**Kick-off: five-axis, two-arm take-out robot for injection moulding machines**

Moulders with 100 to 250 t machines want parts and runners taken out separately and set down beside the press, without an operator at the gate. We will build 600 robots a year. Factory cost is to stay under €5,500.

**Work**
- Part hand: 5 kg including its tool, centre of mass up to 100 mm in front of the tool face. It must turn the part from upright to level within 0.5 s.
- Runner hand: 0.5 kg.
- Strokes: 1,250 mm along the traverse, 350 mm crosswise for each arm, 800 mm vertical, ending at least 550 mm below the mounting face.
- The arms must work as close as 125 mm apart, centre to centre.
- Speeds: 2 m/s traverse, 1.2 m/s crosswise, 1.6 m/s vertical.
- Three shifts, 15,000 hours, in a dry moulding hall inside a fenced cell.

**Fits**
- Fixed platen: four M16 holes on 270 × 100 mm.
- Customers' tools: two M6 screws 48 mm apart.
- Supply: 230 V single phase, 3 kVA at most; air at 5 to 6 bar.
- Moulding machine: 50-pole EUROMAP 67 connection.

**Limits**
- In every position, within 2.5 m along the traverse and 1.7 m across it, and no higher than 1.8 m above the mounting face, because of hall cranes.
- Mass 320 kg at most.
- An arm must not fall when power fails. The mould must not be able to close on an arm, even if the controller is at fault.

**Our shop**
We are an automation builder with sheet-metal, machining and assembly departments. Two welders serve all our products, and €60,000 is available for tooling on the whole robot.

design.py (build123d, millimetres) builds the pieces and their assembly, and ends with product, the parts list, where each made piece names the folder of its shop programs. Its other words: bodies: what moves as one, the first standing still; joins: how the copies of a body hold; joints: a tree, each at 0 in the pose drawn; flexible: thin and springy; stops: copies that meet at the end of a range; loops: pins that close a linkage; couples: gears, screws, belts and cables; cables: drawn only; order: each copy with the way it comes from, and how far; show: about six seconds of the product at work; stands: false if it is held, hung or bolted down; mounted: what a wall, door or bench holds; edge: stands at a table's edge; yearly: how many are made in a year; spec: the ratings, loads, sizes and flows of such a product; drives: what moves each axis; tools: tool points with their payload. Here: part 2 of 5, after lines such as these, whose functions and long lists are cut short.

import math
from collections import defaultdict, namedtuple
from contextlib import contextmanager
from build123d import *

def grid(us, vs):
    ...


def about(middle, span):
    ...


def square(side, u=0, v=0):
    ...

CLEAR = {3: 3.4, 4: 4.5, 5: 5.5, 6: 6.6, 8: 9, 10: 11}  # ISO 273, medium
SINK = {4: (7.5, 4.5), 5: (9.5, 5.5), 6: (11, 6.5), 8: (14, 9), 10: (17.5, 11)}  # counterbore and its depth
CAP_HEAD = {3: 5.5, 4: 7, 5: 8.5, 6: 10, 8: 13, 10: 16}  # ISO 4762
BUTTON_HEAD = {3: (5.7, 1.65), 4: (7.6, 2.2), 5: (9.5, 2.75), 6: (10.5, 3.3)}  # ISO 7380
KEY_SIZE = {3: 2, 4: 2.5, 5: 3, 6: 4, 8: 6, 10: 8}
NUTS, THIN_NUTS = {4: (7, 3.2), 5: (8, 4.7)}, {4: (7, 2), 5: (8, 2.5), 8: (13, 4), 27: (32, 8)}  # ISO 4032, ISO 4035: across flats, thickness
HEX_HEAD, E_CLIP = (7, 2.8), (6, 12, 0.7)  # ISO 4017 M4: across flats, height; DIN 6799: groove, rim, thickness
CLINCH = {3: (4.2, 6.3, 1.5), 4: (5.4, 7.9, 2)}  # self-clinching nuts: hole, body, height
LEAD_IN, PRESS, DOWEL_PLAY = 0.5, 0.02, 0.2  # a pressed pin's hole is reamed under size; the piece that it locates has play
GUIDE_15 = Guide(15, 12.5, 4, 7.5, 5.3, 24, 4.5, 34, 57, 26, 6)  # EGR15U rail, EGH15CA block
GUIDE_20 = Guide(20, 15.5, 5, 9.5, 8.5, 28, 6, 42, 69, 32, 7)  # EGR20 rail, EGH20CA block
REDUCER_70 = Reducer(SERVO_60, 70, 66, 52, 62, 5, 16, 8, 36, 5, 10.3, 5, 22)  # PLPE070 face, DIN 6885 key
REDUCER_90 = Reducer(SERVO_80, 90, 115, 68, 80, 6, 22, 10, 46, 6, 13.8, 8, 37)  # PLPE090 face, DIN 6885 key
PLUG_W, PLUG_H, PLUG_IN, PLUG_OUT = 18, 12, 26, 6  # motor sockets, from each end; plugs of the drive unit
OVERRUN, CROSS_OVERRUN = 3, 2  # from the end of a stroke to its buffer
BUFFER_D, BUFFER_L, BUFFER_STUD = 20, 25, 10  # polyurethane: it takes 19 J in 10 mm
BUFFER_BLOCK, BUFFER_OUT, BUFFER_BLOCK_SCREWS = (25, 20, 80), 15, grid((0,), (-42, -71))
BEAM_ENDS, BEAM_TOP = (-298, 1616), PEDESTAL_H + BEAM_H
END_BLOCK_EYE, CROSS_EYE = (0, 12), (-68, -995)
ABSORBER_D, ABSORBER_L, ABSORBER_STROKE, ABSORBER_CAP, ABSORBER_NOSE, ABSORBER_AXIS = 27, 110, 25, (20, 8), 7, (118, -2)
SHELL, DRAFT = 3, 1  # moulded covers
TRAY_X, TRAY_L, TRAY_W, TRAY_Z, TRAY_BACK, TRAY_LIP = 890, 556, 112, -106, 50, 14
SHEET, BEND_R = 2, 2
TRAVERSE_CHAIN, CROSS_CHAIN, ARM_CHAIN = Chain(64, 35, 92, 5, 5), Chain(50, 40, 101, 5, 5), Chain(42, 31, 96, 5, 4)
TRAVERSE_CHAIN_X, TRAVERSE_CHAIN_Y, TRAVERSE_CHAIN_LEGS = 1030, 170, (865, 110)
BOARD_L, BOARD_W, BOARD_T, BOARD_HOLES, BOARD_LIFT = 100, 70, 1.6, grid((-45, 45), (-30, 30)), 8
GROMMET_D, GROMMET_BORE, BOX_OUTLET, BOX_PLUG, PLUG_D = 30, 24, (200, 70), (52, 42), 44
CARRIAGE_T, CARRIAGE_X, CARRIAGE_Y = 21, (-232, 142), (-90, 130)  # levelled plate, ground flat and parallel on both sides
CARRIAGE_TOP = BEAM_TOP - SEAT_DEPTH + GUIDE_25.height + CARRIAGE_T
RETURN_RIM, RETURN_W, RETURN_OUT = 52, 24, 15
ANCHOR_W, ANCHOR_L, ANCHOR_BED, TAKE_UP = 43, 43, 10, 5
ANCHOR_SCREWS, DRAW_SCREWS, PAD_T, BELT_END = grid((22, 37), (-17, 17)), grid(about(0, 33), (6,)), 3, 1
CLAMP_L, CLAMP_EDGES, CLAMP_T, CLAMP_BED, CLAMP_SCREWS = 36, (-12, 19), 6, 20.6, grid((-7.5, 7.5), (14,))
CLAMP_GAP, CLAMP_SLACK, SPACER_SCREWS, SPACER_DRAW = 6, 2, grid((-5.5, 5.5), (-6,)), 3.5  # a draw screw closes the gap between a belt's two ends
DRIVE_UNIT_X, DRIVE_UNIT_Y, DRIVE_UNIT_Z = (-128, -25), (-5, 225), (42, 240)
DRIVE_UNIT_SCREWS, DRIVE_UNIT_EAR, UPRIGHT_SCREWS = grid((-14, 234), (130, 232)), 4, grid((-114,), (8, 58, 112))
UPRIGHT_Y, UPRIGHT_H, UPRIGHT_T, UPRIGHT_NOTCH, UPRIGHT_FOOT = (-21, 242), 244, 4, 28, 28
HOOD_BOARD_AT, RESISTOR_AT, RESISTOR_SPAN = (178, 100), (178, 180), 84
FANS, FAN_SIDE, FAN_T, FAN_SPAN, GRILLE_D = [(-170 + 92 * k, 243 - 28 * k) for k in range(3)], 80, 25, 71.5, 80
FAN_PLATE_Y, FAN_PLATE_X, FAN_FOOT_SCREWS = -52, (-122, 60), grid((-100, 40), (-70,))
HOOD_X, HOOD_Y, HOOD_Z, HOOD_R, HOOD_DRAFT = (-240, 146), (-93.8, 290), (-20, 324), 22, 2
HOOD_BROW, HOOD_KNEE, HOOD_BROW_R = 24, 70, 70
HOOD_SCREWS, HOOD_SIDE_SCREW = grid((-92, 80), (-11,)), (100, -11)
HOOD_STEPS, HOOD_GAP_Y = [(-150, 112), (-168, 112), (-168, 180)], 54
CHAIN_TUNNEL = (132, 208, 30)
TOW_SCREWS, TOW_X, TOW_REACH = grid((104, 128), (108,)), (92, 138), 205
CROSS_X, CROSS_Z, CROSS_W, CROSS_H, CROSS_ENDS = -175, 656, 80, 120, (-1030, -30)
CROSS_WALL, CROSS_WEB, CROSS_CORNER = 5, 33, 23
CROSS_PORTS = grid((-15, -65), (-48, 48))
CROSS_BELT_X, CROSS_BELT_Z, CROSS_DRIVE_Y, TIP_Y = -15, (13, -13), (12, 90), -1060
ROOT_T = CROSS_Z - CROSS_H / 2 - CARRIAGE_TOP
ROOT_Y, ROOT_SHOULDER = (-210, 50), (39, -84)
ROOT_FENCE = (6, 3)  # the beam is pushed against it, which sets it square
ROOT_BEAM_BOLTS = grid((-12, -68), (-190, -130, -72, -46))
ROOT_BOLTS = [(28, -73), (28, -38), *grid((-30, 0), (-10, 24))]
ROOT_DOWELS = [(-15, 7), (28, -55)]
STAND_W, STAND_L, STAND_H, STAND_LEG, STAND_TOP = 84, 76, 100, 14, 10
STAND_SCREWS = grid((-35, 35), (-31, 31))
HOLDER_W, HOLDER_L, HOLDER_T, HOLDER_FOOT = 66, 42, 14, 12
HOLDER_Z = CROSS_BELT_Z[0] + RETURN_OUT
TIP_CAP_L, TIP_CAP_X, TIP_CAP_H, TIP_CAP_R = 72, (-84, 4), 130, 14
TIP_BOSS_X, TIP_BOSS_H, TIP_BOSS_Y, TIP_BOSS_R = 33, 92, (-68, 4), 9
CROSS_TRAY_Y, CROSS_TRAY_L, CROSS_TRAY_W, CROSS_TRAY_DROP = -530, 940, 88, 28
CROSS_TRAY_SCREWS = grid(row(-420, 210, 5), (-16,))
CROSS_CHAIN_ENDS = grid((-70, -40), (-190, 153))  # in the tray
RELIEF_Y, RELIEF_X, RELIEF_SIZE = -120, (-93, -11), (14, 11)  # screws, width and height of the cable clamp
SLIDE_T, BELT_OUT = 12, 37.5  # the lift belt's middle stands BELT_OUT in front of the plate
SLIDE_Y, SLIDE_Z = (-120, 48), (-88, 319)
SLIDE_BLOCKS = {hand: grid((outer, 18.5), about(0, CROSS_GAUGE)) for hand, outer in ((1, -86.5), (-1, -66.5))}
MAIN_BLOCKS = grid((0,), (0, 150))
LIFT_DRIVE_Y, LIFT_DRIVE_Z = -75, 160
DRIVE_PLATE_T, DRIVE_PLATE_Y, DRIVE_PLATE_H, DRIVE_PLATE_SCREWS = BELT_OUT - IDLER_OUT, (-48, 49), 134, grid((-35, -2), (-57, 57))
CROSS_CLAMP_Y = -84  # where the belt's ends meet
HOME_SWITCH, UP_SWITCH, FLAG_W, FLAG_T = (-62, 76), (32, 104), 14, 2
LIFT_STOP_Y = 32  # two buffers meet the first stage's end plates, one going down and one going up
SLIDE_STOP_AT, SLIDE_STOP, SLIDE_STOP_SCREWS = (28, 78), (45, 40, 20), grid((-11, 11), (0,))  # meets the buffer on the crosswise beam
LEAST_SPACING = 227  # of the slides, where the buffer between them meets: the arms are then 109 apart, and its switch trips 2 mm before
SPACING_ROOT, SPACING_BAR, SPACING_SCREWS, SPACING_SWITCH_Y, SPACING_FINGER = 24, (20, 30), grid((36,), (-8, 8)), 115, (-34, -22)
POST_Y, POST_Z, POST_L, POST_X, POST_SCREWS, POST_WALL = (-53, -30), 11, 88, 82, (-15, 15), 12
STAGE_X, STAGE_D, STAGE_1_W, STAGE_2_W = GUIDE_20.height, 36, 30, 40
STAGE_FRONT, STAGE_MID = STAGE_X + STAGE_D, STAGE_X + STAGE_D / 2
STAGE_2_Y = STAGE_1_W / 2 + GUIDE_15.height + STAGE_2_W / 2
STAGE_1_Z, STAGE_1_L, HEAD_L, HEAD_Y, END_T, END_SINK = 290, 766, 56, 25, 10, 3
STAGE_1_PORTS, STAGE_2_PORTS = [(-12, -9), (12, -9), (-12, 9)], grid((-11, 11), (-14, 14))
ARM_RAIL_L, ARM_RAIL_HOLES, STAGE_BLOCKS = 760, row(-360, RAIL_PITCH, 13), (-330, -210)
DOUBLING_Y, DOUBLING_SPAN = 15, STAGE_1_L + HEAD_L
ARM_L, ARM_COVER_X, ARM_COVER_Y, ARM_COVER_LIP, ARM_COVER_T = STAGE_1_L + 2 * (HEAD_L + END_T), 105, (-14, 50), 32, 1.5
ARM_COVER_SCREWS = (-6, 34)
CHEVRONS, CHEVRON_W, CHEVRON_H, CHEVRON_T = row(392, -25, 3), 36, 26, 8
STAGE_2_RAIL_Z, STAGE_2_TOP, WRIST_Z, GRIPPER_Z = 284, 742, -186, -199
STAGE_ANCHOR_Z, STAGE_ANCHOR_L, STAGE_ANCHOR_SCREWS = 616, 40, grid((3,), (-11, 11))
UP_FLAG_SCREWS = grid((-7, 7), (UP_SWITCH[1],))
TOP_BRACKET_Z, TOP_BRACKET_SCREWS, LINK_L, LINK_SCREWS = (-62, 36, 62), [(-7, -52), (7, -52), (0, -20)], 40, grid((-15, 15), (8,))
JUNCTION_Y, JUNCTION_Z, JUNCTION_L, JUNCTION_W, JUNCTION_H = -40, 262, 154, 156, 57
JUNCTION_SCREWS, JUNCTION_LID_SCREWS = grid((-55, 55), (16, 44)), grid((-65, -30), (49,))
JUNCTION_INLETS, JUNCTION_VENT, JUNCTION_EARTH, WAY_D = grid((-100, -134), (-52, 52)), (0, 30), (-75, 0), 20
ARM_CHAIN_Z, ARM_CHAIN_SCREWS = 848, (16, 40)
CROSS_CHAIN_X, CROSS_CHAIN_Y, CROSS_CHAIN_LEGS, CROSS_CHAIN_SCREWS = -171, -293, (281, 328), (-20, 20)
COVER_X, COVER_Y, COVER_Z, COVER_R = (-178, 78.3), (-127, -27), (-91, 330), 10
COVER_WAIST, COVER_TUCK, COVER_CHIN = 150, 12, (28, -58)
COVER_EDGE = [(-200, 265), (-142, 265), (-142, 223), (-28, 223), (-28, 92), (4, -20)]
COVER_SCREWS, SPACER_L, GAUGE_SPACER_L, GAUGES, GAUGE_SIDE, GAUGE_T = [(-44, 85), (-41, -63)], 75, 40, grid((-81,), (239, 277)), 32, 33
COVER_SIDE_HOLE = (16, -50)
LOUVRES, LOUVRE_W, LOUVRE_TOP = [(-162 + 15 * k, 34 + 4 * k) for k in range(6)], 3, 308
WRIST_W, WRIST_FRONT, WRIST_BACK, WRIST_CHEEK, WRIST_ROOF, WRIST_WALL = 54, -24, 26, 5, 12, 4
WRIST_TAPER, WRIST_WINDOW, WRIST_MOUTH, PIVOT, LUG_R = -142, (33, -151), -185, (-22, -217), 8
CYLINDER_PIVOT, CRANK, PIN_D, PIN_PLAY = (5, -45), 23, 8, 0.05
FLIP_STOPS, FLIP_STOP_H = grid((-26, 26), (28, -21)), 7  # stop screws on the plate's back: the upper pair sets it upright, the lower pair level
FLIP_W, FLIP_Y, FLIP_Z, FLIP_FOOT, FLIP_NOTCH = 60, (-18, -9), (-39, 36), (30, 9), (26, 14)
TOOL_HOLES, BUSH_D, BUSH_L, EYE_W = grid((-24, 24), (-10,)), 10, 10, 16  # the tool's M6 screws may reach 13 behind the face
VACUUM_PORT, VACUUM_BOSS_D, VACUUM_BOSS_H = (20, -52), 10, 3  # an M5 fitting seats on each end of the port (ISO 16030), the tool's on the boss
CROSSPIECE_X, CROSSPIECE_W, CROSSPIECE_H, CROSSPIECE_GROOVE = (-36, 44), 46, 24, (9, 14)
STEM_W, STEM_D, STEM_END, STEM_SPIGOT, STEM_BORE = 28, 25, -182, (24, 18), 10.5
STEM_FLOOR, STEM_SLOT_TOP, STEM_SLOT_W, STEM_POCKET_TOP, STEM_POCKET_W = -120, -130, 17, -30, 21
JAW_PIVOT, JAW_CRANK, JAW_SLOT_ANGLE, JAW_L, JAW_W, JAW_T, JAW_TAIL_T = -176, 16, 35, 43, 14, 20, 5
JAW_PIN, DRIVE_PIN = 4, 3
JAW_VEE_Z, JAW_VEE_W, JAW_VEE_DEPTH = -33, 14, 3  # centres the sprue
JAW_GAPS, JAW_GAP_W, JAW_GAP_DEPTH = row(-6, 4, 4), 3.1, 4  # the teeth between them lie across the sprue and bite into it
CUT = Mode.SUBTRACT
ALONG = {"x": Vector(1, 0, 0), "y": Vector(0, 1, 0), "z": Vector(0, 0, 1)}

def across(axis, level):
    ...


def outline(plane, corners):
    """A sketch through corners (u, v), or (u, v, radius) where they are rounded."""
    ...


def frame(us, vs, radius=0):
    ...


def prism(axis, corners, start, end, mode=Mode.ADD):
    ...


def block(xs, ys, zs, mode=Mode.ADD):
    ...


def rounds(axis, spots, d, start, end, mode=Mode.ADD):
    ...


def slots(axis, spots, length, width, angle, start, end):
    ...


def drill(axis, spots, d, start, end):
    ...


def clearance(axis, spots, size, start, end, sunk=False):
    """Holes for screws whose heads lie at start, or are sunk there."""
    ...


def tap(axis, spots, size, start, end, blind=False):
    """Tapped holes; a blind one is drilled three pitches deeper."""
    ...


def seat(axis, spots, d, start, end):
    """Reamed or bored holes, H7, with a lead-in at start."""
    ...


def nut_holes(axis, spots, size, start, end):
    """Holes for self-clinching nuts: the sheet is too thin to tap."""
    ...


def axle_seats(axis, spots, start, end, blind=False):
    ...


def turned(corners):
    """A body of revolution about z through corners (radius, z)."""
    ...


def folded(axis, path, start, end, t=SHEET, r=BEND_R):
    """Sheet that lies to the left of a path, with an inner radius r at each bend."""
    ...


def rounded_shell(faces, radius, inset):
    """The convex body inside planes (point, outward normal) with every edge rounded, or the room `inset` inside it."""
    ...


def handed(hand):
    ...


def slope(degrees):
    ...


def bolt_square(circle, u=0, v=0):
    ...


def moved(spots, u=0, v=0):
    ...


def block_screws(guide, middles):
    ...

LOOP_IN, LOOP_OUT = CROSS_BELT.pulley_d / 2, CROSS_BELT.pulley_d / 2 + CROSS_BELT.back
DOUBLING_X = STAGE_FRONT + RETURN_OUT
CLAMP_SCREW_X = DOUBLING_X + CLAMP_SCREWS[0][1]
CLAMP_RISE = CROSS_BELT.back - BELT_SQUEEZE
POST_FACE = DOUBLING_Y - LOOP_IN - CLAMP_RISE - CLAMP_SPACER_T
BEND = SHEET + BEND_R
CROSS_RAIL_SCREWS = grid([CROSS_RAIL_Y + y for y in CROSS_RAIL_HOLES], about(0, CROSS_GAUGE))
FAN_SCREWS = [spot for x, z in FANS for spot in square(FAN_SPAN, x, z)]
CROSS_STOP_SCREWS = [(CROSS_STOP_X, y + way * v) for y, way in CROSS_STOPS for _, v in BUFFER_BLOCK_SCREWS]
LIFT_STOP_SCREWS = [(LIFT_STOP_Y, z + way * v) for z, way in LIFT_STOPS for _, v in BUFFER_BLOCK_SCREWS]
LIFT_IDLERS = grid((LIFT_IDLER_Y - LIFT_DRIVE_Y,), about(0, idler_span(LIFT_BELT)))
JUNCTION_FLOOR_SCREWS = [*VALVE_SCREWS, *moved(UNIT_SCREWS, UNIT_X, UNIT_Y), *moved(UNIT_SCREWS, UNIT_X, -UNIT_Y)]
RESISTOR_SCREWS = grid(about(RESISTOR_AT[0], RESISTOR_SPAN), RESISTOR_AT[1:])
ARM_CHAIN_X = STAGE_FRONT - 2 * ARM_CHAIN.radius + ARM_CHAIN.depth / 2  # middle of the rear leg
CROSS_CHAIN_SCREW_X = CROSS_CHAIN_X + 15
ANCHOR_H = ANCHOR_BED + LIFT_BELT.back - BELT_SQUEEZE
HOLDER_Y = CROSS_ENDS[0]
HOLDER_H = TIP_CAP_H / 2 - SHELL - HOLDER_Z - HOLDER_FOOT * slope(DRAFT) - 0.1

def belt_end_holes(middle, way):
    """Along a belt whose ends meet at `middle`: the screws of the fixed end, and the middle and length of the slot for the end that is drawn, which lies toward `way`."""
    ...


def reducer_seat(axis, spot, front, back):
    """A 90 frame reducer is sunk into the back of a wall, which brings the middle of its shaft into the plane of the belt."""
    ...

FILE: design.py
def make_root_bracket():
    """Between the crosswise beam and the carriage; origin under the beam's rail face."""
    with BuildPart() as part:
        (tip, back), (x, y) = ROOT_Y, ROOT_SHOULDER
        rear = -CROSS_W - ROOT_FENCE[0]
        prism("z", [(rear, tip, 4), (0, tip, 4), (0, y, 9), (x, y, 4), (x, back, 4), (rear, back, 4)], -ROOT_T, ROOT_FENCE[1])
        block((-CROSS_W, x), ROOT_Y, (0, ROOT_FENCE[1]), CUT)
        clearance("z", ROOT_BEAM_BOLTS, 8, -ROOT_T, 0, sunk=True)
        clearance("z", ROOT_BOLTS, 8, 0, -ROOT_T, sunk=True)
        seat("z", ROOT_DOWELS, PIN_D + DOWEL_PLAY, -ROOT_T, 0)
        tap("z", moved(STAND_SCREWS, CROSS_BELT_X, CROSS_DRIVE_Y[0]), 6, 0, -14, blind=True)
    return part.part


def stand_section():
    out, inner, under = STAND_W / 2, STAND_W / 2 - STAND_LEG, STAND_H - STAND_TOP
    return [(-out, 0), (-inner, 0), (-inner, under, 2), (inner, under, 2), (inner, 0), (out, 0), (out, STAND_H, 1), (-out, STAND_H, 1)]


def make_motor_stand():
    with BuildPart() as part:
        prism("y", stand_section(), *about(0, STAND_L))
        seat("z", [(0, 0)], REDUCER_70.pilot, STAND_H, 0)
        clearance("z", bolt_square(REDUCER_70.circle), 5, 0, STAND_H)
        clearance("z", STAND_SCREWS, 6, STAND_H, 0)
    return part.part


def make_drive_upright():
    """Carries the drive unit, the braking resistor and a relay board; origin on the face that the drive unit lies on."""
    with BuildPart() as part:
        t = UPRIGHT_T
        folded("y", [(-t, UPRIGHT_H), (-t, 0), (UPRIGHT_FOOT, 0)], *UPRIGHT_Y, t=t, r=t)
        block((-t, UPRIGHT_FOOT), (CARRIAGE_Y[1] - 4, UPRIGHT_Y[1]), (0, UPRIGHT_NOTCH), CUT)
        clearance("z", moved(UPRIGHT_SCREWS, -DRIVE_UNIT_X[0]), 5, 0, t)
        tap("x", DRIVE_UNIT_SCREWS + RESISTOR_SCREWS, 4, -t, 0)
        tap("x", moved(BOARD_HOLES, *HOOD_BOARD_AT), 3, -t, 0)
    return part.part


def make_fan_plate():
    with BuildPart() as part:
        (left, right), edge = FAN_PLATE_X, FAN_SIDE / 2 + 4
        (x0, z0), (x2, z2) = FANS[0], FANS[-1]
        folded("x", [(-28, 0), (SHEET, 0), (SHEET, 40)], left, right)
        prism("y", [(left, 30), (right, 30), (right, z2 + edge, 4), (x0 + edge, z0 + edge + 8), (x0 - edge, z0 + edge, 4), (x0 - edge, z0 - edge, 4), (left - 6, z0 - edge, 4),
                    (left - 6, z2 - edge), (left, z2 - edge - 10)], 0, SHEET)
        drill("y", FANS, FAN_SIDE - 4, 0, SHEET)
        nut_holes("y", FAN_SCREWS, 4, 0, SHEET)
        clearance("z", moved(FAN_FOOT_SCREWS, 0, -FAN_PLATE_Y), 5, 0, SHEET)
    return part.part


TOW_Z = BEAM_TOP + TRAY_Z + SHEET + 2 * TRAVERSE_CHAIN.radius - CARRIAGE_TOP


def make_tow_bracket():
    """Takes the moving end of the traverse chain."""
    with BuildPart() as part:
        step, lane = CARRIAGE_Y[1] - 6, about(TRAVERSE_CHAIN_Y, TRAVERSE_CHAIN.width)
        folded("x", [(TOW_SCREWS[0][1] - 10, 0), (step, 0), (step, TOW_Z), (lane[1], TOW_Z)], *TOW_X)
        prism("z", frame((TOW_X[0], TOW_REACH), lane), TOW_Z, TOW_Z + SHEET)
        clearance("z", TOW_SCREWS, 5, 0, SHEET)
        clearance("z", grid((TOW_REACH - 20,), about(TRAVERSE_CHAIN_Y, 36)), 4, TOW_Z, TOW_Z + SHEET)
    return part.part


def hood_body(inset, skirt=0):
    """The hood as a solid, or the room inside it; it runs on `skirt` below the rim."""
    (left, right), (low, top), lean = HOOD_X, HOOD_Z, slope(HOOD_DRAFT)
    with BuildPart() as part:
        with BuildSketch(across("y", HOOD_Y[0] - 10)) as side:
            with BuildLine():
                knee = (right - (HOOD_KNEE - low) * lean, HOOD_KNEE)
                Polyline((HOOD_BROW, top), (left + (top - low) * lean, top), (left - 60 * lean, low - 60), (right + 60 * lean, low - 60), knee)
                TangentArc(knee, (HOOD_BROW, top), tangent=(-lean, 1))
            make_face()
            fillet(side.vertices().sort_by_distance((HOOD_BROW, top, 0))[0], HOOD_BROW_R)
            fillet(side.vertices().sort_by_distance((left, top, 0))[0], HOOD_R + 4)
            if inset:
                offset(amount=-inset)
        extrude(amount=HOOD_Y[1] - HOOD_Y[0] + 20, dir=ALONG["y"])
        for y, way in zip(HOOD_Y, (-1, 1)):
            wall = Plane((0, y - way * inset, low), z_dir=(0, way, lean))
            split(bisect_by=wall, keep=Keep.BOTTOM)
            face = max(part.faces(), key=lambda f: f.normal_at().dot(wall.z_dir))
            fillet(face.edges().sort_by(Axis.Z)[1:], HOOD_R - inset)
        split(bisect_by=across("z", low - skirt))
    return part.part


def grille_sectors():
    """Four openings between tapered spokes, round an open hub."""
    with BuildSketch() as sketch:
        Circle(GRILLE_D / 2 - 2.2)
        Circle(10.5, mode=CUT)
        with PolarLocations(0, 4, 45):
            Polygon((0, -2.6), (GRILLE_D / 2, -8), (GRILLE_D / 2, 8), (0, 2.6), align=None, mode=CUT)
        offset(amount=2.2)
        Circle(5.5)
    return sketch.sketch


def hood_trims():
    """The openings, each at the depth that the router reaches. The hood lies on its opposite wall, so they lean by the draft."""
    (left, right), front, below, top = HOOD_X, HOOD_Y[0], HOOD_Z[0] - 12, HOOD_STEPS[-1][1]
    with BuildSketch(across("y", front + 18)) as grilles:
        with Locations(*FANS):
            add(grille_sectors())
    front_gap = outline(across("y", front + HOOD_R), [(left - 12, below), (HOOD_STEPS[0][0], below), *[(x, z, 4.2) for x, z in HOOD_STEPS], (left - 12, top)])
    side_gap = outline(across("x", left + HOOD_R), frame((front - 12, HOOD_GAP_Y), (below, top), 4.2))
    tunnels = [outline(across("x", x), frame(CHAIN_TUNNEL[:2], (below, CHAIN_TUNNEL[2]), 4.2)) for x in (left + 3, right - 3)]
    hinges = [Axis((0, front + 10, top), (1, 0, 0))] * 2 + [Axis((left + 10, 0, top), (0, -1, 0))] * 2 + [Axis((right - 10, 0, top), (0, 1, 0))]
    return [sketch.rotate(hinge, HOOD_DRAFT) for sketch, hinge in zip([grilles.sketch, front_gap, side_gap, *tunnels], hinges)]


def make_hood():
    with BuildPart() as part:
        add(hood_body(0))
        add(hood_body(SHELL), mode=CUT)
        for sketch in hood_trims():
            normal = sketch.faces()[0].normal_at()
            extrude(sketch, 45, dir=normal * math.copysign(1, normal.dot(sketch.center())), mode=CUT)
        clearance("y", HOOD_SCREWS, 4, HOOD_Y[0] - 5, 0)
        clearance("x", [HOOD_SIDE_SCREW], 4, HOOD_X[1] + 5, 0)
    return part.part


# ================================================================ crosswise beam
def cross_section():
    """Outline and voids of the 80 x 120 profile; the belts return through the middle void."""
    voids = [frame((CROSS_WALL - CROSS_W, -CROSS_WALL), about(0, 2 * CROSS_WEB), 5)]
    voids += [frame((CROSS_CORNER - CROSS_W, -CROSS_CORNER), (way * (CROSS_WEB + CROSS_WALL), way * (CROSS_H / 2 - CROSS_WALL)), 4) for way in (1, -1)]
    return frame((-CROSS_W, 0), about(0, CROSS_H), 2), voids


def make_cross_beam():
    with BuildPart() as part:
        outside, voids = cross_section()
        prism("y", outside, *CROSS_ENDS)
        for void in voids:
            prism("y", void, *CROSS_ENDS, CUT)
        drill("y", CROSS_PORTS, 5, *CROSS_ENDS)
        tap("y", CROSS_PORTS, 6, CROSS_ENDS[0], CROSS_ENDS[0] + 18)
        tap("x", CROSS_RAIL_SCREWS, 4, 0, -10.5, blind=True)
        tap("z", CROSS_STOP_SCREWS, 6, CROSS_H / 2, CROSS_H / 2 - 13, blind=True)
        tap("z", [CROSS_EYE], 8, CROSS_H / 2, CROSS_H / 2 - 15, blind=True)
        tap("x", moved(CROSS_TRAY_SCREWS, CROSS_TRAY_Y, CROSS_H / 2), 5, -CROSS_W, 9 - CROSS_W, blind=True)
        tap("z", ROOT_BEAM_BOLTS, 8, -CROSS_H / 2, 15 - CROSS_H / 2, blind=True)
        tap("z", [(RELIEF_X[1], RELIEF_Y)], 4, CROSS_H / 2, CROSS_H / 2 - 8.5, blind=True)
    return part.part


HOLDER_SCREWS = [(x + CROSS_W / 2, z - HOLDER_Z) for x, z in CROSS_PORTS if z > 0]
HOLDER_AXLES = grid(about(0, CROSS_W + 2 * CROSS_BELT_X), (TIP_Y - HOLDER_Y,))


def make_pulley_holder():
    """Carries a return pulley at the beam's tip."""
    with BuildPart() as part:
        prism("x", [(0, 0), (0, HOLDER_H), (-HOLDER_FOOT, HOLDER_H), (-HOLDER_FOOT, HOLDER_T), (-HOLDER_L, HOLDER_T), (-HOLDER_L, 0)], *about(0, HOLDER_W))
        for way in (1, -1):
            prism("y", [(way * HOLDER_W / 2, HOLDER_H), (way * (HOLDER_W / 2 - 5), HOLDER_H), (way * HOLDER_W / 2, HOLDER_H - 5)], -HOLDER_FOOT, 0, CUT)
        clearance("y", HOLDER_SCREWS, 6, -HOLDER_FOOT, 0)
        axle_seats("z", HOLDER_AXLES, 0, HOLDER_T)
        tap("z", [(0, -HOLDER_FOOT / 2)], 4, HOLDER_H, HOLDER_H - 8, blind=True)
    return part.part


def tip_cap_body(inset):
    """Origin on the rail face at the beam's tip; the boss covers the belts where they turn."""
    def box(xs, height, end, radius, rake):
        lean = slope(DRAFT)
        return rounded_shell([((xs[0], 0, 0), (-1, -lean, 0)), ((xs[1], 0, 0), (1, -lean, 0)), ((0, 0, height / 2), (0, -lean, 1)), ((0, 0, -height / 2), (0, -lean, -1)),
                              ((0, end, height / 2), (0, -1, -rake)), ((0, 60, 0), (0, 1, 0))], radius, inset)

    with BuildPart() as part:
        add(box(TIP_CAP_X, TIP_CAP_H, -TIP_CAP_L, TIP_CAP_R, slope(3)))
        add(box((-CROSS_W / 2, TIP_BOSS_X), TIP_BOSS_H, TIP_BOSS_Y[0], TIP_BOSS_R, slope(5)))
    return part.part


def make_tip_cap(drilled=True):
    with BuildPart() as part:
        add(tip_cap_body(0))
        add(tip_cap_body(SHELL), mode=CUT)
        split(bisect_by=across("y", TIP_BOSS_Y[1]), keep=Keep.TOP)
        block((-2 * CROSS_W, TIP_CAP_X[1] + 10), (-0.2, 2 * TIP_BOSS_Y[1]), about(0, 2 * CROSS_H), CUT)
        if drilled:
            clearance("z", [(-CROSS_W / 2, -HOLDER_FOOT / 2)], 4, -CROSS_H, CROSS_H)
    return part.part


def make_cross_tray():
    with BuildPart() as part:
        folded("y", [(0, -CROSS_TRAY_DROP), (0, 0), (-CROSS_TRAY_W, 0), (-CROSS_TRAY_W, TRAY_LIP)], *about(0, CROSS_TRAY_L))
        clearance("x", CROSS_TRAY_SCREWS, 5, -SHEET, 0)
        clearance("z", [*CROSS_CHAIN_ENDS, (RELIEF_X[0] + CROSS_W, RELIEF_Y - CROSS_TRAY_Y)], 4, -SHEET, 0)
    return part.part


# ================================================================ slides
def make_slide_plate(hand):
    """The product slide takes the upper crosswise belt, the runner slide the lower."""
    with BuildPart() as part:
        back, drive, notch = -SLIDE_T, (LIFT_DRIVE_Y, LIFT_DRIVE_Z), REDUCER_90.side + 1
        prism("x", frame(SLIDE_Y, SLIDE_Z, 8), back, 0)
        slots("x", moved([drive], -notch / 2), 2 * notch, notch, 0, back, 0)  # passes the reducer
        tap("x", moved(DRIVE_PLATE_SCREWS, *drive) + LIFT_STOP_SCREWS, 6, back, 0)
        clearance("x", block_screws(GUIDE_15, SLIDE_BLOCKS[hand]) + moved(JUNCTION_SCREWS, JUNCTION_Y, JUNCTION_Z), 4, 0, back, sunk=True)
        clearance("x", block_screws(GUIDE_20, MAIN_BLOCKS), 5, back, 0, sunk=True)
        clearance("x", grid((sum(POST_Y) / 2,), [POST_Z + z for z in POST_SCREWS]) + SPACING_SCREWS, 6, back, 0, sunk=True)
        clearance("x", moved(SLIDE_STOP_SCREWS, *SLIDE_STOP_AT), 6, 0, back, sunk=True)
        clearance("x", moved(LIFT_IDLERS, *drive), 6, back, 0)
        (fixed, middle, length), z = belt_end_holes(CROSS_CLAMP_Y, -1), hand * (CROSS_BELT_Z[0] + SPACER_SCREWS[0][1])
        clearance("x", grid(fixed, (z,)), 5, back, 0)
        slots("x", [(middle, z)], length, CLEAR[5], 0, back, 0)
        clearance("x", [HOME_SWITCH, UP_SWITCH], 8, back, 0)
        tap("x", COVER_SCREWS + (GAUGES if hand > 0 else []), 5, back, 0)
        drill("x", moved([JUNCTION_VENT], JUNCTION_Y, JUNCTION_Z), WAY_D, back, 0)
        handed(hand)
    return part.part


def make_product_slide():
    return make_slide_plate(1)


def make_runner_slide():
    return make_slide_plate(-1)


def make_drive_plate():
    """Carries a lift drive and its two idlers, and bridges the notch of the slide plate; origin on its back, on the reducer's axis."""
    with BuildPart() as part:
        prism("x", frame(DRIVE_PLATE_Y, about(0, DRIVE_PLATE_H), 6), 0, DRIVE_PLATE_T)
        reducer_seat("x", (0, 0), DRIVE_PLATE_T, 0)
        axle_seats("x", LIFT_IDLERS, DRIVE_PLATE_T, 0)
        clearance("x", DRIVE_PLATE_SCREWS, 6, DRIVE_PLATE_T, 0, sunk=True)
    return part.part


def make_slide_stop():
    """Reaches back from a slide plate over the crosswise beam."""
    with BuildPart() as part:
        reach, width, height = SLIDE_STOP
        block((-reach, 0), about(0, width), about(0, height))
        tap("x", SLIDE_STOP_SCREWS, 6, 0, -16, blind=True)
    return part.part


SPACING_END = LEAST_SPACING - SLIDE_Y[1] - BUFFER_L

def make_spacing_bar():
    """On the product slide: carries the buffer and the switch that keep the arms apart."""
    with BuildPart() as part:
        depth, height = SPACING_BAR
        block((0, depth), (SPACING_ROOT, SPACING_END), about(0, height))
        tap("x", SPACING_SCREWS, 6, 0, depth)
        tap("y", [(depth / 2, 0)], 6, SPACING_END, SPACING_END - BUFFER_STUD - 2, blind=True)
        clearance("z", [(depth / 2, SPACING_SWITCH_Y)], 8, *about(0, height))
    return part.part


def make_spacing_anvil():
    """On the runner slide: meets that buffer, and its finger passes under the switch."""
    with BuildPart() as part:
        (depth, height), (low, high), tip = SPACING_BAR, SPACING_FINGER, LEAST_SPACING + CROSS_OVERRUN - SPACING_SWITCH_Y
        prism("x", [(SPACING_ROOT, low, 2), (tip, low, 2), (tip, high), (SLIDE_Y[1], high, 6), (SLIDE_Y[1], height / 2, 2), (SPACING_ROOT, height / 2, 2)], 0, depth)
        tap("x", SPACING_SCREWS, 6, 0, depth)
        handed(-1)
    return part.part


def make_doubling_post():
    """Holds the outer run of the doubling belt still: one of its ends in two holes, the other in a slot."""
    with BuildPart() as part:
        (outer, inner), root, x = POST_Y, DOUBLING_X + CLAMP_EDGES[0], DOUBLING_X + SPACER_SCREWS[0][1]
        prism("z", [(0, outer), (POST_X, outer, 1), (POST_X, POST_FACE), (root, POST_FACE), (root, inner, 3), (0, inner)], *about(0, POST_L))
        fixed, middle, length = belt_end_holes(0, 1)
        clearance("y", grid((x,), fixed), 5, outer, POST_FACE)
        drill("y", grid((x,), fixed), SINK[5][0], outer, POST_FACE - POST_WALL)
        slots("y", [(x, middle)], length, CLEAR[5], 90, outer, POST_FACE)
        slots("y", [(x, middle)], length + SINK[5][0] - CLEAR[5], SINK[5][0], 90, outer, POST_FACE - POST_WALL)
        tap("x", grid((sum(POST_Y) / 2,), POST_SCREWS), 6, 0, 16, blind=True)
    return part.part


def make_junction_box():
    """Behind each slide: valves, terminals and the ends of two chains. Origin under its front, on its middle plane."""
    with BuildPart() as part:
        y, inlet = JUNCTION_W / 2, ARM_CHAIN_X + SLIDE_T
        folded("y", [(-JUNCTION_L, JUNCTION_H), (-JUNCTION_L, 0), (0, 0), (0, JUNCTION_H)], BEND - y, y - BEND)
        folded("x", [(-y, JUNCTION_H), (-y, 0), (y, 0), (y, JUNCTION_H)], BEND - JUNCTION_L, -BEND)
        clearance("x", JUNCTION_SCREWS, 4, -SHEET, 0)
        drill("x", [JUNCTION_VENT], WAY_D + 5, -SHEET, 0)  # clears the lip of the slide's grommet
        nut_holes("y", JUNCTION_LID_SCREWS, 4, -y, y)
        clearance("y", grid((inlet,), ARM_CHAIN_SCREWS), 4, -y, y)
        drill("z", JUNCTION_INLETS, GROMMET_BORE, 0, SHEET)
        nut_holes("z", [*JUNCTION_FLOOR_SCREWS, JUNCTION_EARTH], 4, 0, SHEET)
        clearance("z", grid((CROSS_CHAIN_SCREW_X + SLIDE_T,), CROSS_CHAIN_SCREWS), 4, 0, SHEET)
    return part.part


def make_junction_lid():
    with BuildPart() as part:
        y, (first, last) = JUNCTION_W / 2 + SHEET, [x for x, _ in JUNCTION_LID_SCREWS]
        folded("x", [(y, -19), (y, 0), (-y, 0), (-y, -19)], first - 12, last + 12)
        block((-JUNCTION_L, -1), about(0, JUNCTION_W - 2 * BEND - 2), (-SHEET, 0))
        clearance("y", moved(JUNCTION_LID_SCREWS, 0, -JUNCTION_H - BEND), 4, -y, y)
    return part.part


def make_chain_foot():
    """Guards the lines where they turn from the arm's chain into the junction box. Origin at the chain's end."""
    with BuildPart() as part:
        side = ARM_CHAIN.width / 2
        folded("x", [(-side - 18, -36), (-6, -36), (side + SHEET, -7), (side + SHEET, 52)], *about(0, ARM_CHAIN.depth + 6))
        clearance("y", grid((0,), ARM_CHAIN_SCREWS), 4, side, side + SHEET)
    return part.part


def cover_body(inset, hand=1):
    """The slide cover as a solid, or the room inside it: upright above the waist, tucked in and chamfered below."""
    (back, front), (side, rim), (low, top), lean = COVER_X, COVER_Y, COVER_Z, slope(DRAFT)
    chin = [Vector(front - 4, side, COVER_WAIST + 30), Vector(COVER_CHIN[0], side + COVER_TUCK, low), Vector(front, COVER_CHIN[1], low)]
    faces = [((front, rim, 0), (1, -lean, 0)), ((back, rim, 0), (-1, -lean, 0)), ((0, rim, top), (0, -lean, 1)), ((0, rim, low), (0, -lean, -1)),
             ((0, side, 0), (0, -1, 0)), ((0, side + COVER_TUCK, low), (0, -120, -COVER_TUCK)), (chin[0], (chin[1] - chin[0]).cross(chin[2] - chin[0])),
             ((0, rim + 40, 0), (0, 1, 0))]
    with BuildPart() as part:
        add(rounded_shell(faces, COVER_R, inset))
        handed(hand)
    return part.part


GAUGE_WINDOW = frame(about(GAUGES[0][0], GAUGE_SIDE + 3), (GAUGES[0][1] - GAUGE_SIDE / 2 - 2, GAUGES[1][1] + GAUGE_SIDE / 2 + 2), 1)


def cover_openings(hand):
    """The screw holes in the cover's front and, on the product arm, the window of the pressure switches."""
    with BuildPart() as part:
        span = COVER_X[1] - SHELL - 2, COVER_X[1] + 2
        rounds("x", COVER_SCREWS, CLEAR[5], *span)
        if hand > 0:
            prism("x", GAUGE_WINDOW, *span)
        handed(hand)
    return part.part


def make_slide_cover(hand):
    with BuildPart() as part:
        (back, front), (side, rim), (low, top) = COVER_X, COVER_Y, COVER_Z
        add(cover_body(0))
        add(cover_body(SHELL), mode=CUT)
        split(bisect_by=across("y", rim), keep=Keep.TOP)
        gap = outline(across("y", rim), [*COVER_EDGE, (COVER_EDGE[-1][0], low - 5), (COVER_EDGE[0][0], low - 5)])
        extrude(gap, rim - side + 5, dir=-ALONG["y"], taper=DRAFT, mode=CUT)
        for x, length in LOUVRES:
            slots("y", [(x, LOUVRE_TOP - length / 2)], length, LOUVRE_W, 90, side - 5, side + 2 * SHELL)
        clearance("y", [COVER_SIDE_HOLE], 4, side, side + COVER_TUCK + 2 * SHELL)
        (a, b), (c, d) = about(POST_Z, POST_L + 2), about(POST_Z, POST_L + 3)
        prism("x", [(POST_Y[0] - 1, a), (rim, c), (rim, d), (POST_Y[0] - 1, b)], front - 10, front + 5, CUT)  # passes the doubling post
        block((BELT_OUT - 26, BELT_OUT + 34), (rim - 14, rim), (top - 10, top + 5), CUT)  # passes the upper belt anchor
        block(about(BELT_OUT, ANCHOR_W + 6), (rim - 8, rim), (low - 5, low + 10), CUT)  # passes the lower belt anchor
        handed(hand)
        add(cover_openings(hand), mode=CUT)
    return part.part


def make_product_cover():
    return make_slide_cover(1)


def make_runner_cover():
    return make_slide_cover(-1)


# ================================================================ telescopic arms
STAGE_BLOCK_SCREWS = block_screws(GUIDE_15, grid((0,), STAGE_BLOCKS))


def stage_1_section():
    return frame(about(0, STAGE_D), about(0, STAGE_1_W), 1), [frame((-7, 8), (-10, 7), 3)]


def make_first_stage():
    """The same at both ends, so that it serves either arm."""
    with BuildPart() as part:
        (outside, voids), end, back = stage_1_section(), STAGE_1_L / 2, -STAGE_D / 2
        prism("z", outside, -end, end)
        prism("z", voids[0], -end, end, CUT)
        drill("z", STAGE_1_PORTS, 4.2, -end, end)
        for way in (1, -1):
            tap("z", STAGE_1_PORTS, 5, way * end, way * (end - 19))
            clearance("y", [(x, way * z) for x, z in STAGE_BLOCK_SCREWS], 4, *about(0, STAGE_1_W), sunk=True)
        tap("x", grid((0,), ARM_RAIL_HOLES), 5, back, back + 11)
    return part.part


def make_pulley_block():
    with BuildPart() as part:
        block(about(0, STAGE_D), (-STAGE_1_W / 2, HEAD_Y), about(0, HEAD_L))
        clearance("z", STAGE_1_PORTS, 5, *about(0, HEAD_L))
        axle_seats("x", [(DOUBLING_Y, 0)], STAGE_D / 2, STAGE_D / 2 - 15, blind=True)
    return part.part


END_DRAW_SCREWS = [(BELT_OUT + u, -STAGE_1_W / 2 - v) for u, v in DRAW_SCREWS]


def make_end_plate():
    """Closes each end of a first stage, and carries a belt anchor and the cover; its lug meets a buffer on the slide."""
    with BuildPart() as part:
        back, outer, inner, (near, far) = BELT_OUT - ANCHOR_W / 2, -STAGE_1_W / 2 - ANCHOR_H, HEAD_Y - 6, ARM_COVER_Y
        (rear, front), (root, tip) = about(BUFFER_OUT, BUFFER_D), about(LIFT_STOP_Y, BUFFER_D)
        prism("z", [(back, outer, 3), (STAGE_FRONT, outer, 3), (STAGE_FRONT + 14, near, 10), (ARM_COVER_X, near, 1), (ARM_COVER_X, far - 8, 2), (STAGE_FRONT + 16, far - 8, 3),
                    (STAGE_FRONT + 2, inner, 10), (front, inner, 6.5), (front, tip, 5), (rear, tip, 5), (rear, root - 4, 5), (back, 4, 10)], *about(0, END_T))
        clearance("z", moved(STAGE_1_PORTS, STAGE_MID) + END_DRAW_SCREWS, 5, *about(0, END_T))
        for way in (1, -1):  # it serves at either end
            drill("z", moved(STAGE_1_PORTS, STAGE_MID), SINK[5][0], way * END_T / 2, way * (END_T / 2 - END_SINK))
        tap("x", grid(ARM_COVER_SCREWS, (0,)), 3, ARM_COVER_X, ARM_COVER_X - 8, blind=True)
    return part.part


def make_arm_cover():
    with BuildPart() as part:
        (near, far), t, middle = ARM_COVER_Y, ARM_COVER_T, sum(ARM_COVER_SCREWS) / 2
        folded("z", [(t, near), (t, far), (t - ARM_COVER_LIP, far)], *about(0, ARM_L + 4), t=t, r=t)
        clearance("x", grid(ARM_COVER_SCREWS, about(0, ARM_L - END_T)), 3, 0, t)
        for way, tip in grid((1, -1), CHEVRONS):
            half = [(0, 0, 1), (CHEVRON_W / 2, CHEVRON_T - CHEVRON_H - 3, 1), (CHEVRON_W / 2, -CHEVRON_H - 4, 1), (0, -CHEVRON_T - 3)]
            corners = half + [(-u, *rest) for u, *rest in half[2:0:-1]]
            prism("x", [(middle + u, way * (tip + v), *r) for u, v, *r in corners], 0, t, CUT)
    return part.part


def stage_2_section():
    a, b, c = STAGE_D / 2 - 6, STAGE_2_W / 2 - 7, 6
    return frame(about(0, STAGE_D), about(0, STAGE_2_W), 1), [[(u * x, v * y, 2) for u, v, turn in ((1, 1, 1), (-1, 1, -1), (-1, -1, 1), (1, -1, -1)) for x, y in ((a, b - c), (a - c, b))[::turn]]]


def make_second_stage(hand, low):
    """Origin on its axis, level with the arm's."""
    with BuildPart() as part:
        (outside, voids), front, wall = stage_2_section(), STAGE_D / 2, 9
        prism("z", outside, low, STAGE_2_TOP)
        prism("z", voids[0], low, STAGE_2_TOP, CUT)
        drill("z", STAGE_2_PORTS, 4.2, low, STAGE_2_TOP)
        tap("z", STAGE_2_PORTS, 5, low, low + 16)
        tap("y", grid((0,), [STAGE_2_RAIL_Z + z for z in ARM_RAIL_HOLES]), 4, -STAGE_2_W / 2, 7 - STAGE_2_W / 2)
        tap("x", moved(STAGE_ANCHOR_SCREWS, 0, STAGE_ANCHOR_Z), 5, front, front - wall)
        tap("x", moved(TOP_BRACKET_SCREWS, 0, STAGE_2_TOP), 4, front, front - wall)
        tap("x", UP_FLAG_SCREWS, 4, -front, wall - front)
        handed(hand)
    return part.part


def make_product_stage():
    return make_second_stage(1, WRIST_Z)


def make_runner_stage():
    return make_second_stage(-1, GRIPPER_Z)


ANCHOR_JAW_T, ANCHOR_FOOT_H, ANCHOR_HOOK = 4, 16, (-9, 2.5, -31)  # the hook's back, front and tip


def make_stage_anchor():
    """Ties the second stage to the inner run of the doubling belt; origin on the stage's front.
    Its hook lies on the stage's side, which takes the belt's moment off the screws, and lands on the upper guide block if the belt should part."""
    with BuildPart() as part:
        belt, tip, side = DOUBLING_Y + LOOP_IN + CLAMP_RISE - STAGE_2_Y, RETURN_OUT + CLAMP_EDGES[1], -STAGE_2_W / 2
        jaw, foot, (back, front, end) = belt + ANCHOR_JAW_T, about(STAGE_ANCHOR_SCREWS[0][0], 16), ANCHOR_HOOK
        prism("z", [(0, side), (back, side), (back, end, 1), (front, end, 1), (front, belt), (tip, belt), (tip, jaw), (6, jaw, 4.2), (6, foot[0], 4.2),
                    (ANCHOR_FOOT_H, foot[0]), (ANCHOR_FOOT_H, foot[1]), (0, foot[1])], *about(0, STAGE_ANCHOR_L))
        clearance("y", [(CLAMP_SCREW_X - STAGE_FRONT, u) for u, _ in CLAMP_SCREWS], 4, belt, jaw)
        clearance("x", STAGE_ANCHOR_SCREWS, 5, ANCHOR_FOOT_H, 0, sunk=True)
    return part.part


def make_up_flag():
    with BuildPart() as part:
        prism("x", frame((UP_SWITCH[0] - STAGE_2_Y - 6, STAGE_2_W / 2 - 5), about(0, FLAG_W), 2), -FLAG_T, 0)
        clearance("x", moved(UP_FLAG_SCREWS, 0, -UP_SWITCH[1]), 4, -FLAG_T, 0)
    return part.part


def make_top_bracket(hand):
    """Joins the arm's chain to the second stage; origin on the stage's front top edge."""
    with BuildPart() as part:
        (low, inner, outer), side = TOP_BRACKET_Z, ARM_CHAIN.width / 2
        edge = side + 1 + SHEET - BEND
        folded("z", [(SHEET, -side), (SHEET, edge + BEND), (-ARM_CHAIN.depth, edge + BEND)], low + 10, inner)
        prism("x", [(-side, low, 2), (edge - 1, low, 2), (edge - 1, inner + 6), (-side, outer, 2)], 0, SHEET)
        prism("x", [(-side + 6, 19, 2), (side - 2, inner - 4, 2), (-side + 6, outer - 11, 2)], 0, SHEET, CUT)
        clearance("x", TOP_BRACKET_SCREWS, 4, 0, SHEET)
        clearance("x", LINK_SCREWS, 3, 0, SHEET)
        handed(hand)
    return part.part


def make_product_bracket():
    return make_top_bracket(1)


def make_runner_bracket():
    return make_top_bracket(-1)


# ================================================================ wrist
WRIST_ROOM = WRIST_W - 2 * WRIST_CHEEK
CLIP_X, CLIP_GROOVE = WRIST_ROOM / 2 - 0.4, E_CLIP[2] + 0.05
FOOT_W = 2 * CLIP_X - CLIP_GROOVE - 0.25


def make_wrist_housing():
    with BuildPart() as part:
        (y, z), inner = PIVOT, WRIST_FRONT + WRIST_WALL
        sole = z + FLIP_Y[1] + FLIP_STOP_H  # meets the lower stop screws, and clears the tool's screws
        prism("x", [(WRIST_FRONT, 0), (WRIST_BACK, 0), (WRIST_BACK, WRIST_TAPER, 40), (y + 26, sole, 1), (y + 7, sole, 3.2), (y + 4.5, z - LUG_R, 5), (y - LUG_R, z - LUG_R, LUG_R),
                    (y - LUG_R, z + 6, 6), (WRIST_FRONT, z + 20, 12)], *about(0, WRIST_W))
        prism("y", frame(about(0, WRIST_ROOM), (z - 30, -WRIST_ROOF), 5.5), inner, WRIST_BACK, CUT)
        prism("y", frame(about(0, WRIST_ROOM), (z - 30, WRIST_MOUTH), 3.5), y - LUG_R, inner, CUT)
        prism("y", frame(about(0, WRIST_WINDOW[0]), (z, WRIST_WINDOW[1]), 3.5), y - LUG_R, inner, CUT)
        clearance("z", STAGE_2_PORTS, 5, -WRIST_ROOF, 0)
        drill("z", [(0, 0)], WAY_D, -WRIST_ROOF, 0)
        seat("x", [PIVOT, CYLINDER_PIVOT], PIN_D + PIN_PLAY, WRIST_W / 2, -WRIST_W / 2)
        rounds("x", [VACUUM_PORT], VACUUM_BOSS_D, -WRIST_W / 2 - VACUUM_BOSS_H, -WRIST_W / 2)
        tap("x", [VACUUM_PORT], 5, -WRIST_W / 2 - VACUUM_BOSS_H, 0)
    return part.part


def make_wrist_pin():
    """Runs through both cheeks; an E-clip inside each keeps it there, and lets it out for service."""
    with BuildPart() as part:
        r, groove, end, (inner, outer) = PIN_D / 2, E_CLIP[0] / 2, WRIST_W / 2, about(CLIP_X, CLIP_GROOVE)
        half = [(r, inner), (groove, inner), (groove, outer), (r, outer), (r, end - 0.3), (r - 0.3, end), (0, end)]
        turned(half + [(u, -z) for u, z in half[::-1]])
    return part.part


def make_flip_plate():
    """Origin on the pivot; the tool is screwed to its face."""
    with BuildPart() as part:
        (face, back), (low, top), (heel, instep), (width, depth) = FLIP_Y, FLIP_Z, FLIP_FOOT, FLIP_NOTCH
        prism("y", frame(about(0, FLIP_W), FLIP_Z, 1), face, back)
        prism("y", frame(about(0, FOOT_W), (low, instep), 1), back, heel)
        prism("y", frame(about(0, width), (top - depth, top + 10), 5.5), face, back, CUT)
        block(about(0, EYE_W + 0.4), (CRANK - 9, heel), (low, instep), CUT)
        for way in (1, -1):
            seat("x", [(0, 0)], BUSH_D - PRESS, way * FOOT_W / 2, 0)
        seat("x", [(CRANK, -CRANK)], PIN_D - PRESS, FOOT_W / 2, -FOOT_W / 2)
        tap("y", TOOL_HOLES, 6, face, back)
        tap("y", FLIP_STOPS, 4, back, back - 5, blind=True)
    return part.part


# ================================================================ gripper
STEM_SCREW_Z, STEM_SCREW_SEAT = STEM_SPIGOT[1] / 2 - CROSSPIECE_H, CROSSPIECE_X[0] + 6  # a screw draws the spigot against its bore, and clocks the jaws


def make_crosspiece():
    with BuildPart() as part:
        (depth, height), side = CROSSPIECE_GROOVE, CROSSPIECE_W / 2
        prism("z", frame(CROSSPIECE_X, (-side, side), 2), -CROSSPIECE_H, 0)
        prism("y", frame((STAGE_D / 2 + 2, CROSSPIECE_X[1] + 10), about(-CROSSPIECE_H / 2, height), 4.5), side - depth, side, CUT)  # groove for a grip sensor, which is an option
        seat("z", [(0, 0)], STEM_SPIGOT[0], -CROSSPIECE_H, 0)
        clearance("z", STAGE_2_PORTS, 5, -CROSSPIECE_H, 0, sunk=True)
        clearance("x", [(0, STEM_SCREW_Z)], 6, CROSSPIECE_X[0], 0)
        drill("x", [(0, STEM_SCREW_Z)], SINK[6][0], CROSSPIECE_X[0], STEM_SCREW_SEAT)
    return part.part


def make_gripper_stem():
    """The cylinder and its switch lie in a pocket that is open at the back; the cylinder's nose is M10 x 1."""
    with BuildPart() as part:
        d, length = STEM_SPIGOT
        prism("z", frame(about(0, STEM_W), about(0, STEM_D)), STEM_END, -CROSSPIECE_H)
        rounds("z", [(0, 0)], d - PIN_PLAY, -CROSSPIECE_H, length - CROSSPIECE_H)
        chamfer(part.edges().sort_by(Axis.Z)[-1], LEAD_IN)
        drill("z", [(0, 0)], STEM_BORE, STEM_POCKET_TOP - 1, 0)
        tap("x", [(0, STEM_SCREW_Z)], 6, -d / 2, 0)
        prism("x", frame(about(0, STEM_POCKET_W), (STEM_FLOOR, STEM_POCKET_TOP), 3.2), -STEM_W / 2, STEM_POCKET_W / 2, CUT)
        prism("x", frame(about(0, STEM_SLOT_W), (STEM_END - 10, STEM_SLOT_TOP), 4.5), *about(0, STEM_W), CUT)
        tap("z", [(0, 0)], 10, STEM_SLOT_TOP - 1, STEM_FLOOR)
        seat("y", [(0, JAW_PIVOT)], JAW_PIN - PRESS, STEM_D / 2, -STEM_D / 2)
        drill("y", [(0, JAW_PIVOT + JAW_CRANK)], DRIVE_PIN + 0.6, *about(0, STEM_D))  # lets the drive pin in
    return part.part


JAW_SLOT = Vector(0, 0, 1).rotate(Axis.Y, JAW_SLOT_ANGLE)


def make_jaw():
    """Origin on the pivot; the drive pin runs in the slanted slot of its tail."""
    with BuildPart() as part:
        neck, middle = -9, Vector(0, 0, JAW_CRANK) + JAW_SLOT * 3.4
        prism("y", [(0, -JAW_L), (JAW_W, -JAW_L, 1), (JAW_W - 3, neck - 4, 3), (5, neck), (0, neck)], *about(0, JAW_T))
        prism("y", [(0, neck - 1), (5, neck - 1), (5, 10, 10), (9.5, 22, 4), (4, 27, 4), (-5, 17, 6), (-5, -4, 4), (0, -6, 2.2)], 0.05, JAW_TAIL_T)
        rounds("y", [(0, 0)], 9, JAW_TAIL_T, STEM_SLOT_W / 2 - 0.1)
        low, high = about(JAW_VEE_Z, JAW_VEE_W)
        prism("y", [(0, low), (JAW_VEE_DEPTH, JAW_VEE_Z, 2.2), (0, high)], *about(0, JAW_T), CUT)
        slots("x", grid(JAW_GAPS, (-JAW_L,)), 2 * (JAW_L + high + JAW_GAP_W), JAW_GAP_W, 90, 0, JAW_GAP_DEPTH)
        drill("y", [(0, 0)], JAW_PIN + PIN_PLAY, 0, JAW_T)
        slots("y", [(middle.X, middle.Z)], 11, DRIVE_PIN + 0.1, 90 - JAW_SLOT_ANGLE, 0, JAW_T)
    return part.part


FORK_D, FORK_THROAT, FORK_TOP = 16, 12, 20


def make_rod_fork():
    """Round, so that it can be screwed on inside the stem's slot; origin on the drive pin."""
    with BuildPart() as part:
        rounds("z", [(0, 0)], FORK_D, -4, FORK_TOP)
        block(about(0, FORK_D), about(0, 2 * JAW_TAIL_T + 0.3), (-4, FORK_THROAT), CUT)
        drill("y", [(0, 0)], DRIVE_PIN - PRESS, *about(0, STEM_SLOT_W))
        tap("z", [(0, 0)], 5, FORK_THROAT, FORK_TOP)
    return part.part


# ================================================================ bought parts
def hex_socket(size, top, depth):
    with BuildSketch(across("z", top)) as sketch:
        RegularPolygon(KEY_SIZE[size] / 2, 6, major_radius=False)
    extrude(sketch.sketch, -depth, mode=CUT)


def make_screw(size, length):
    with BuildPart() as part:
        turned([(0, -length), (size / 2, -length), (size / 2, 0), (CAP_HEAD[size] / 2, 0), (CAP_HEAD[size] / 2, size), (0, size)])
        hex_socket(size, size, size / 2)
    return part.part


def make_button_screw(size, length):
    with BuildPart() as part:
        d, h = BUTTON_HEAD[size]
        turned([(0, -length), (size / 2, -length), (size / 2, 0), (d / 2, 0), (d / 2, 0.25 * h), (0.3 * d, h), (0, h)])
        hex_socket(size, h, 0.6 * h)
    return part.part


def make_hex_screw(size, length):
    with BuildPart() as part:
        hexagon(HEX_HEAD[0], 0, HEX_HEAD[1])
        rounds("z", [(0, 0)], size, -length, 0)
    return part.part


def make_e_clip():
    """Open toward -y."""
    with BuildPart() as part:
        groove, rim, t = E_CLIP
        turned(frame((groove / 2, rim / 2), (0, t)))
        block(about(0, 0.88 * groove), (-rim, 0), (0, t), CUT)
    return part.part


def make_ring(bore, d, length):
    """A washer, a bush, a bearing ring, or with no bore a dowel."""
    with BuildPart() as part:
        turned(frame((bore / 2, d / 2), (0, length)))
    return part.part


def hexagon(flats, start, end):
    with BuildSketch(across("z", start)) as sketch:
        RegularPolygon(flats / 2, 6, major_radius=False)
    extrude(sketch.sketch, end - start)


def make_nut(size, sizes=NUTS):
    with BuildPart() as part:
        flats, height = sizes[size]
        hexagon(flats, 0, height)
        tap("z", [(0, 0)], size, 0, height)
    return part.part


def make_clinch_nut(size):
    with BuildPart() as part:
        shank, body, height = CLINCH[size]
        turned([(size / 2, -0.9), (shank / 2, -0.9), (shank / 2, 0), (body / 2, 0), (body / 2, height), (size / 2, height)])
    return part.part


def make_spacer(size, length, stud):
    """Hexagon spacer with a stud below and a tapped hole above."""
    with BuildPart() as part:
        hexagon(CAP_HEAD[size] - 0.5, 0, length)
        rounds("z", [(0, 0)], size, -stud, 0)
        tap("z", [(0, 0)], size, length, length - 2 * size)
    return part.part


def make_buffer():
    with BuildPart() as part:
        turned([(0, -BUFFER_STUD), (3, -BUFFER_STUD), (3, 0), (BUFFER_D / 2, 0), (BUFFER_D / 2, BUFFER_L, 2), (0, BUFFER_L)])
    return part.part


def make_shock_absorber():
    """Origin on the nose of its threaded body."""
    with BuildPart() as part:
        (cap, t), r = ABSORBER_CAP, ABSORBER_D / 2
        turned([(0, -ABSORBER_L), (r, -ABSORBER_L), (r, 0), (4, 0), (4, ABSORBER_STROKE), (cap / 2, ABSORBER_STROKE), (cap / 2, ABSORBER_STROKE + t, 2), (0, ABSORBER_STROKE + t)])
    return part.part


def rail_section(guide, play=0):
    w, h = guide.rail_w / 2 + play, guide.rail_h
    half = [(w, 0), (w, 0.3 * h + play), (w - 0.12 * h, 0.42 * h + play), (w - 0.12 * h, 0.6 * h - play), (w, 0.72 * h - play), (w, h - 1), (w - 1, h + play)]
    return half + [(-y, z) for y, z in half[::-1]]


def make_rail(guide, length, holes):
    with BuildPart() as part:
        prism("x", rail_section(guide), *about(0, length))
        drill("z", grid(holes, (0,)), CLEAR[guide.screw], 0, guide.rail_h)
        drill("z", grid(holes, (0,)), guide.sink, guide.rail_h - guide.sink_depth, guide.rail_h)
    return part.part


def make_guide_block(guide):
    """A steel body between two end caps with wipers; origin on the rail's base."""
    with BuildPart() as part:
        prism("x", frame(about(0, guide.width), (guide.gap, guide.height), 0.8), *about(0, 0.7 * guide.length))
        prism("x", frame(about(0, guide.width - 1), (guide.gap + 0.3, guide.height - 0.6), 2), *about(0, guide.length))
        prism("x", rail_section(guide, 0.04), *about(0, guide.length), CUT)
        tap("z", square(guide.span), guide.screw, guide.height, guide.height - guide.thread)
    return part.part


def octagon(side, cut):
    a, b = side / 2, side / 2 - cut
    return [(a, -b), (a, b), (b, a), (-b, a), (-a, b), (-a, -b), (-b, -a), (b, -a)]


def make_motor(servo, length):
    """Flange, stator housing, a cap over the encoder and any brake, and two sockets on +x; origin on the flange's face."""
    with BuildPart() as part:
        side, cap = servo.side, 0.3 * length
        prism("z", octagon(side, 3), -servo.flange, 0)
        rounds("z", [(0, 0)], servo.pilot, 0, 3)
        prism("z", octagon(side, 0.29 * side), cap - length, -servo.flange)
        rounds("z", [(0, 0)], side + 0.6, -length, cap - length)
        fillet(part.edges().sort_by(Axis.Z)[0], 0.1 * side)
        for z in (-PLUG_IN, PLUG_IN - length):
            block((side / 2 - 3, side / 2 + PLUG_H), about(0, PLUG_W), about(z, PLUG_W))
        for way in (1, -1):
            block((-0.1 * side, 0.1 * side), (way * (side / 2 - 1.5), way * side), (cap - length + 8, -servo.flange - 8), CUT)
        clearance("z", bolt_square(servo.circle), servo.screw, -servo.flange, 0)
        drill("z", [(0, 0)], servo.shaft + 0.1, 12 - length, 3)
        drill("z", [(0, 0)], side / 2 + 1, cap - length - 0.1, -servo.flange - 4.9)
    return part.part


def make_rotor(servo, length):
    with BuildPart() as part:
        rounds("z", [(0, 0)], servo.shaft, 13 - length, servo.shaft_l)
        rounds("z", [(0, 0)], servo.side / 2, -0.7 * length, -servo.flange - 5)
    return part.part


def hub_screw(reducer):
    return reducer.servo.shaft / 2 + reducer.servo.screw, 13 - reducer.length


def make_reducer(reducer):
    """Ring housing and motor adapter; origin on the face that is screwed down."""
    with BuildPart() as part:
        servo, back = reducer.servo, -reducer.length
        rounds("z", [(0, 0)], reducer.side, back, 0)
        rounds("z", [(0, 0)], reducer.pilot - 0.03, 0, 3)
        prism("z", octagon(servo.side + 0.2, 3), back, back + 0.25 * reducer.length)
        drill("z", [(0, 0)], servo.pilot + 0.03, back, back + 3.5)
        drill("z", [(0, 0)], reducer.pilot - 3.9, back, -3.9)
        drill("z", [(0, 0)], reducer.shaft + 4.1, back, 3)
        drill("y", [hub_screw(reducer)], CAP_HEAD[servo.screw] + 1, 0, servo.side)
        tap("z", bolt_square(reducer.circle), reducer.screw, 0, -2.5 * reducer.screw)
        tap("z", bolt_square(servo.circle), servo.screw, back, back + 3 * servo.screw)
    return part.part


def make_reducer_output(reducer):
    """Planet carrier and keyed shaft."""
    with BuildPart() as part:
        rounds("z", [(0, 0)], reducer.pilot - 4, -0.4 * reducer.length, -4)
        rounds("z", [(0, 0)], reducer.shaft + 4, -4, reducer.collar)
        rounds("z", [(0, 0)], reducer.shaft - 0.02, reducer.collar, reducer.reach)
        block((0, reducer.key_top - 0.3), about(0, reducer.key - 0.02), (reducer.collar + 1, reducer.reach - 1))
        tap("z", [(0, 0)], reducer.end_screw, reducer.reach, reducer.reach - 2.5 * reducer.end_screw)
    return part.part
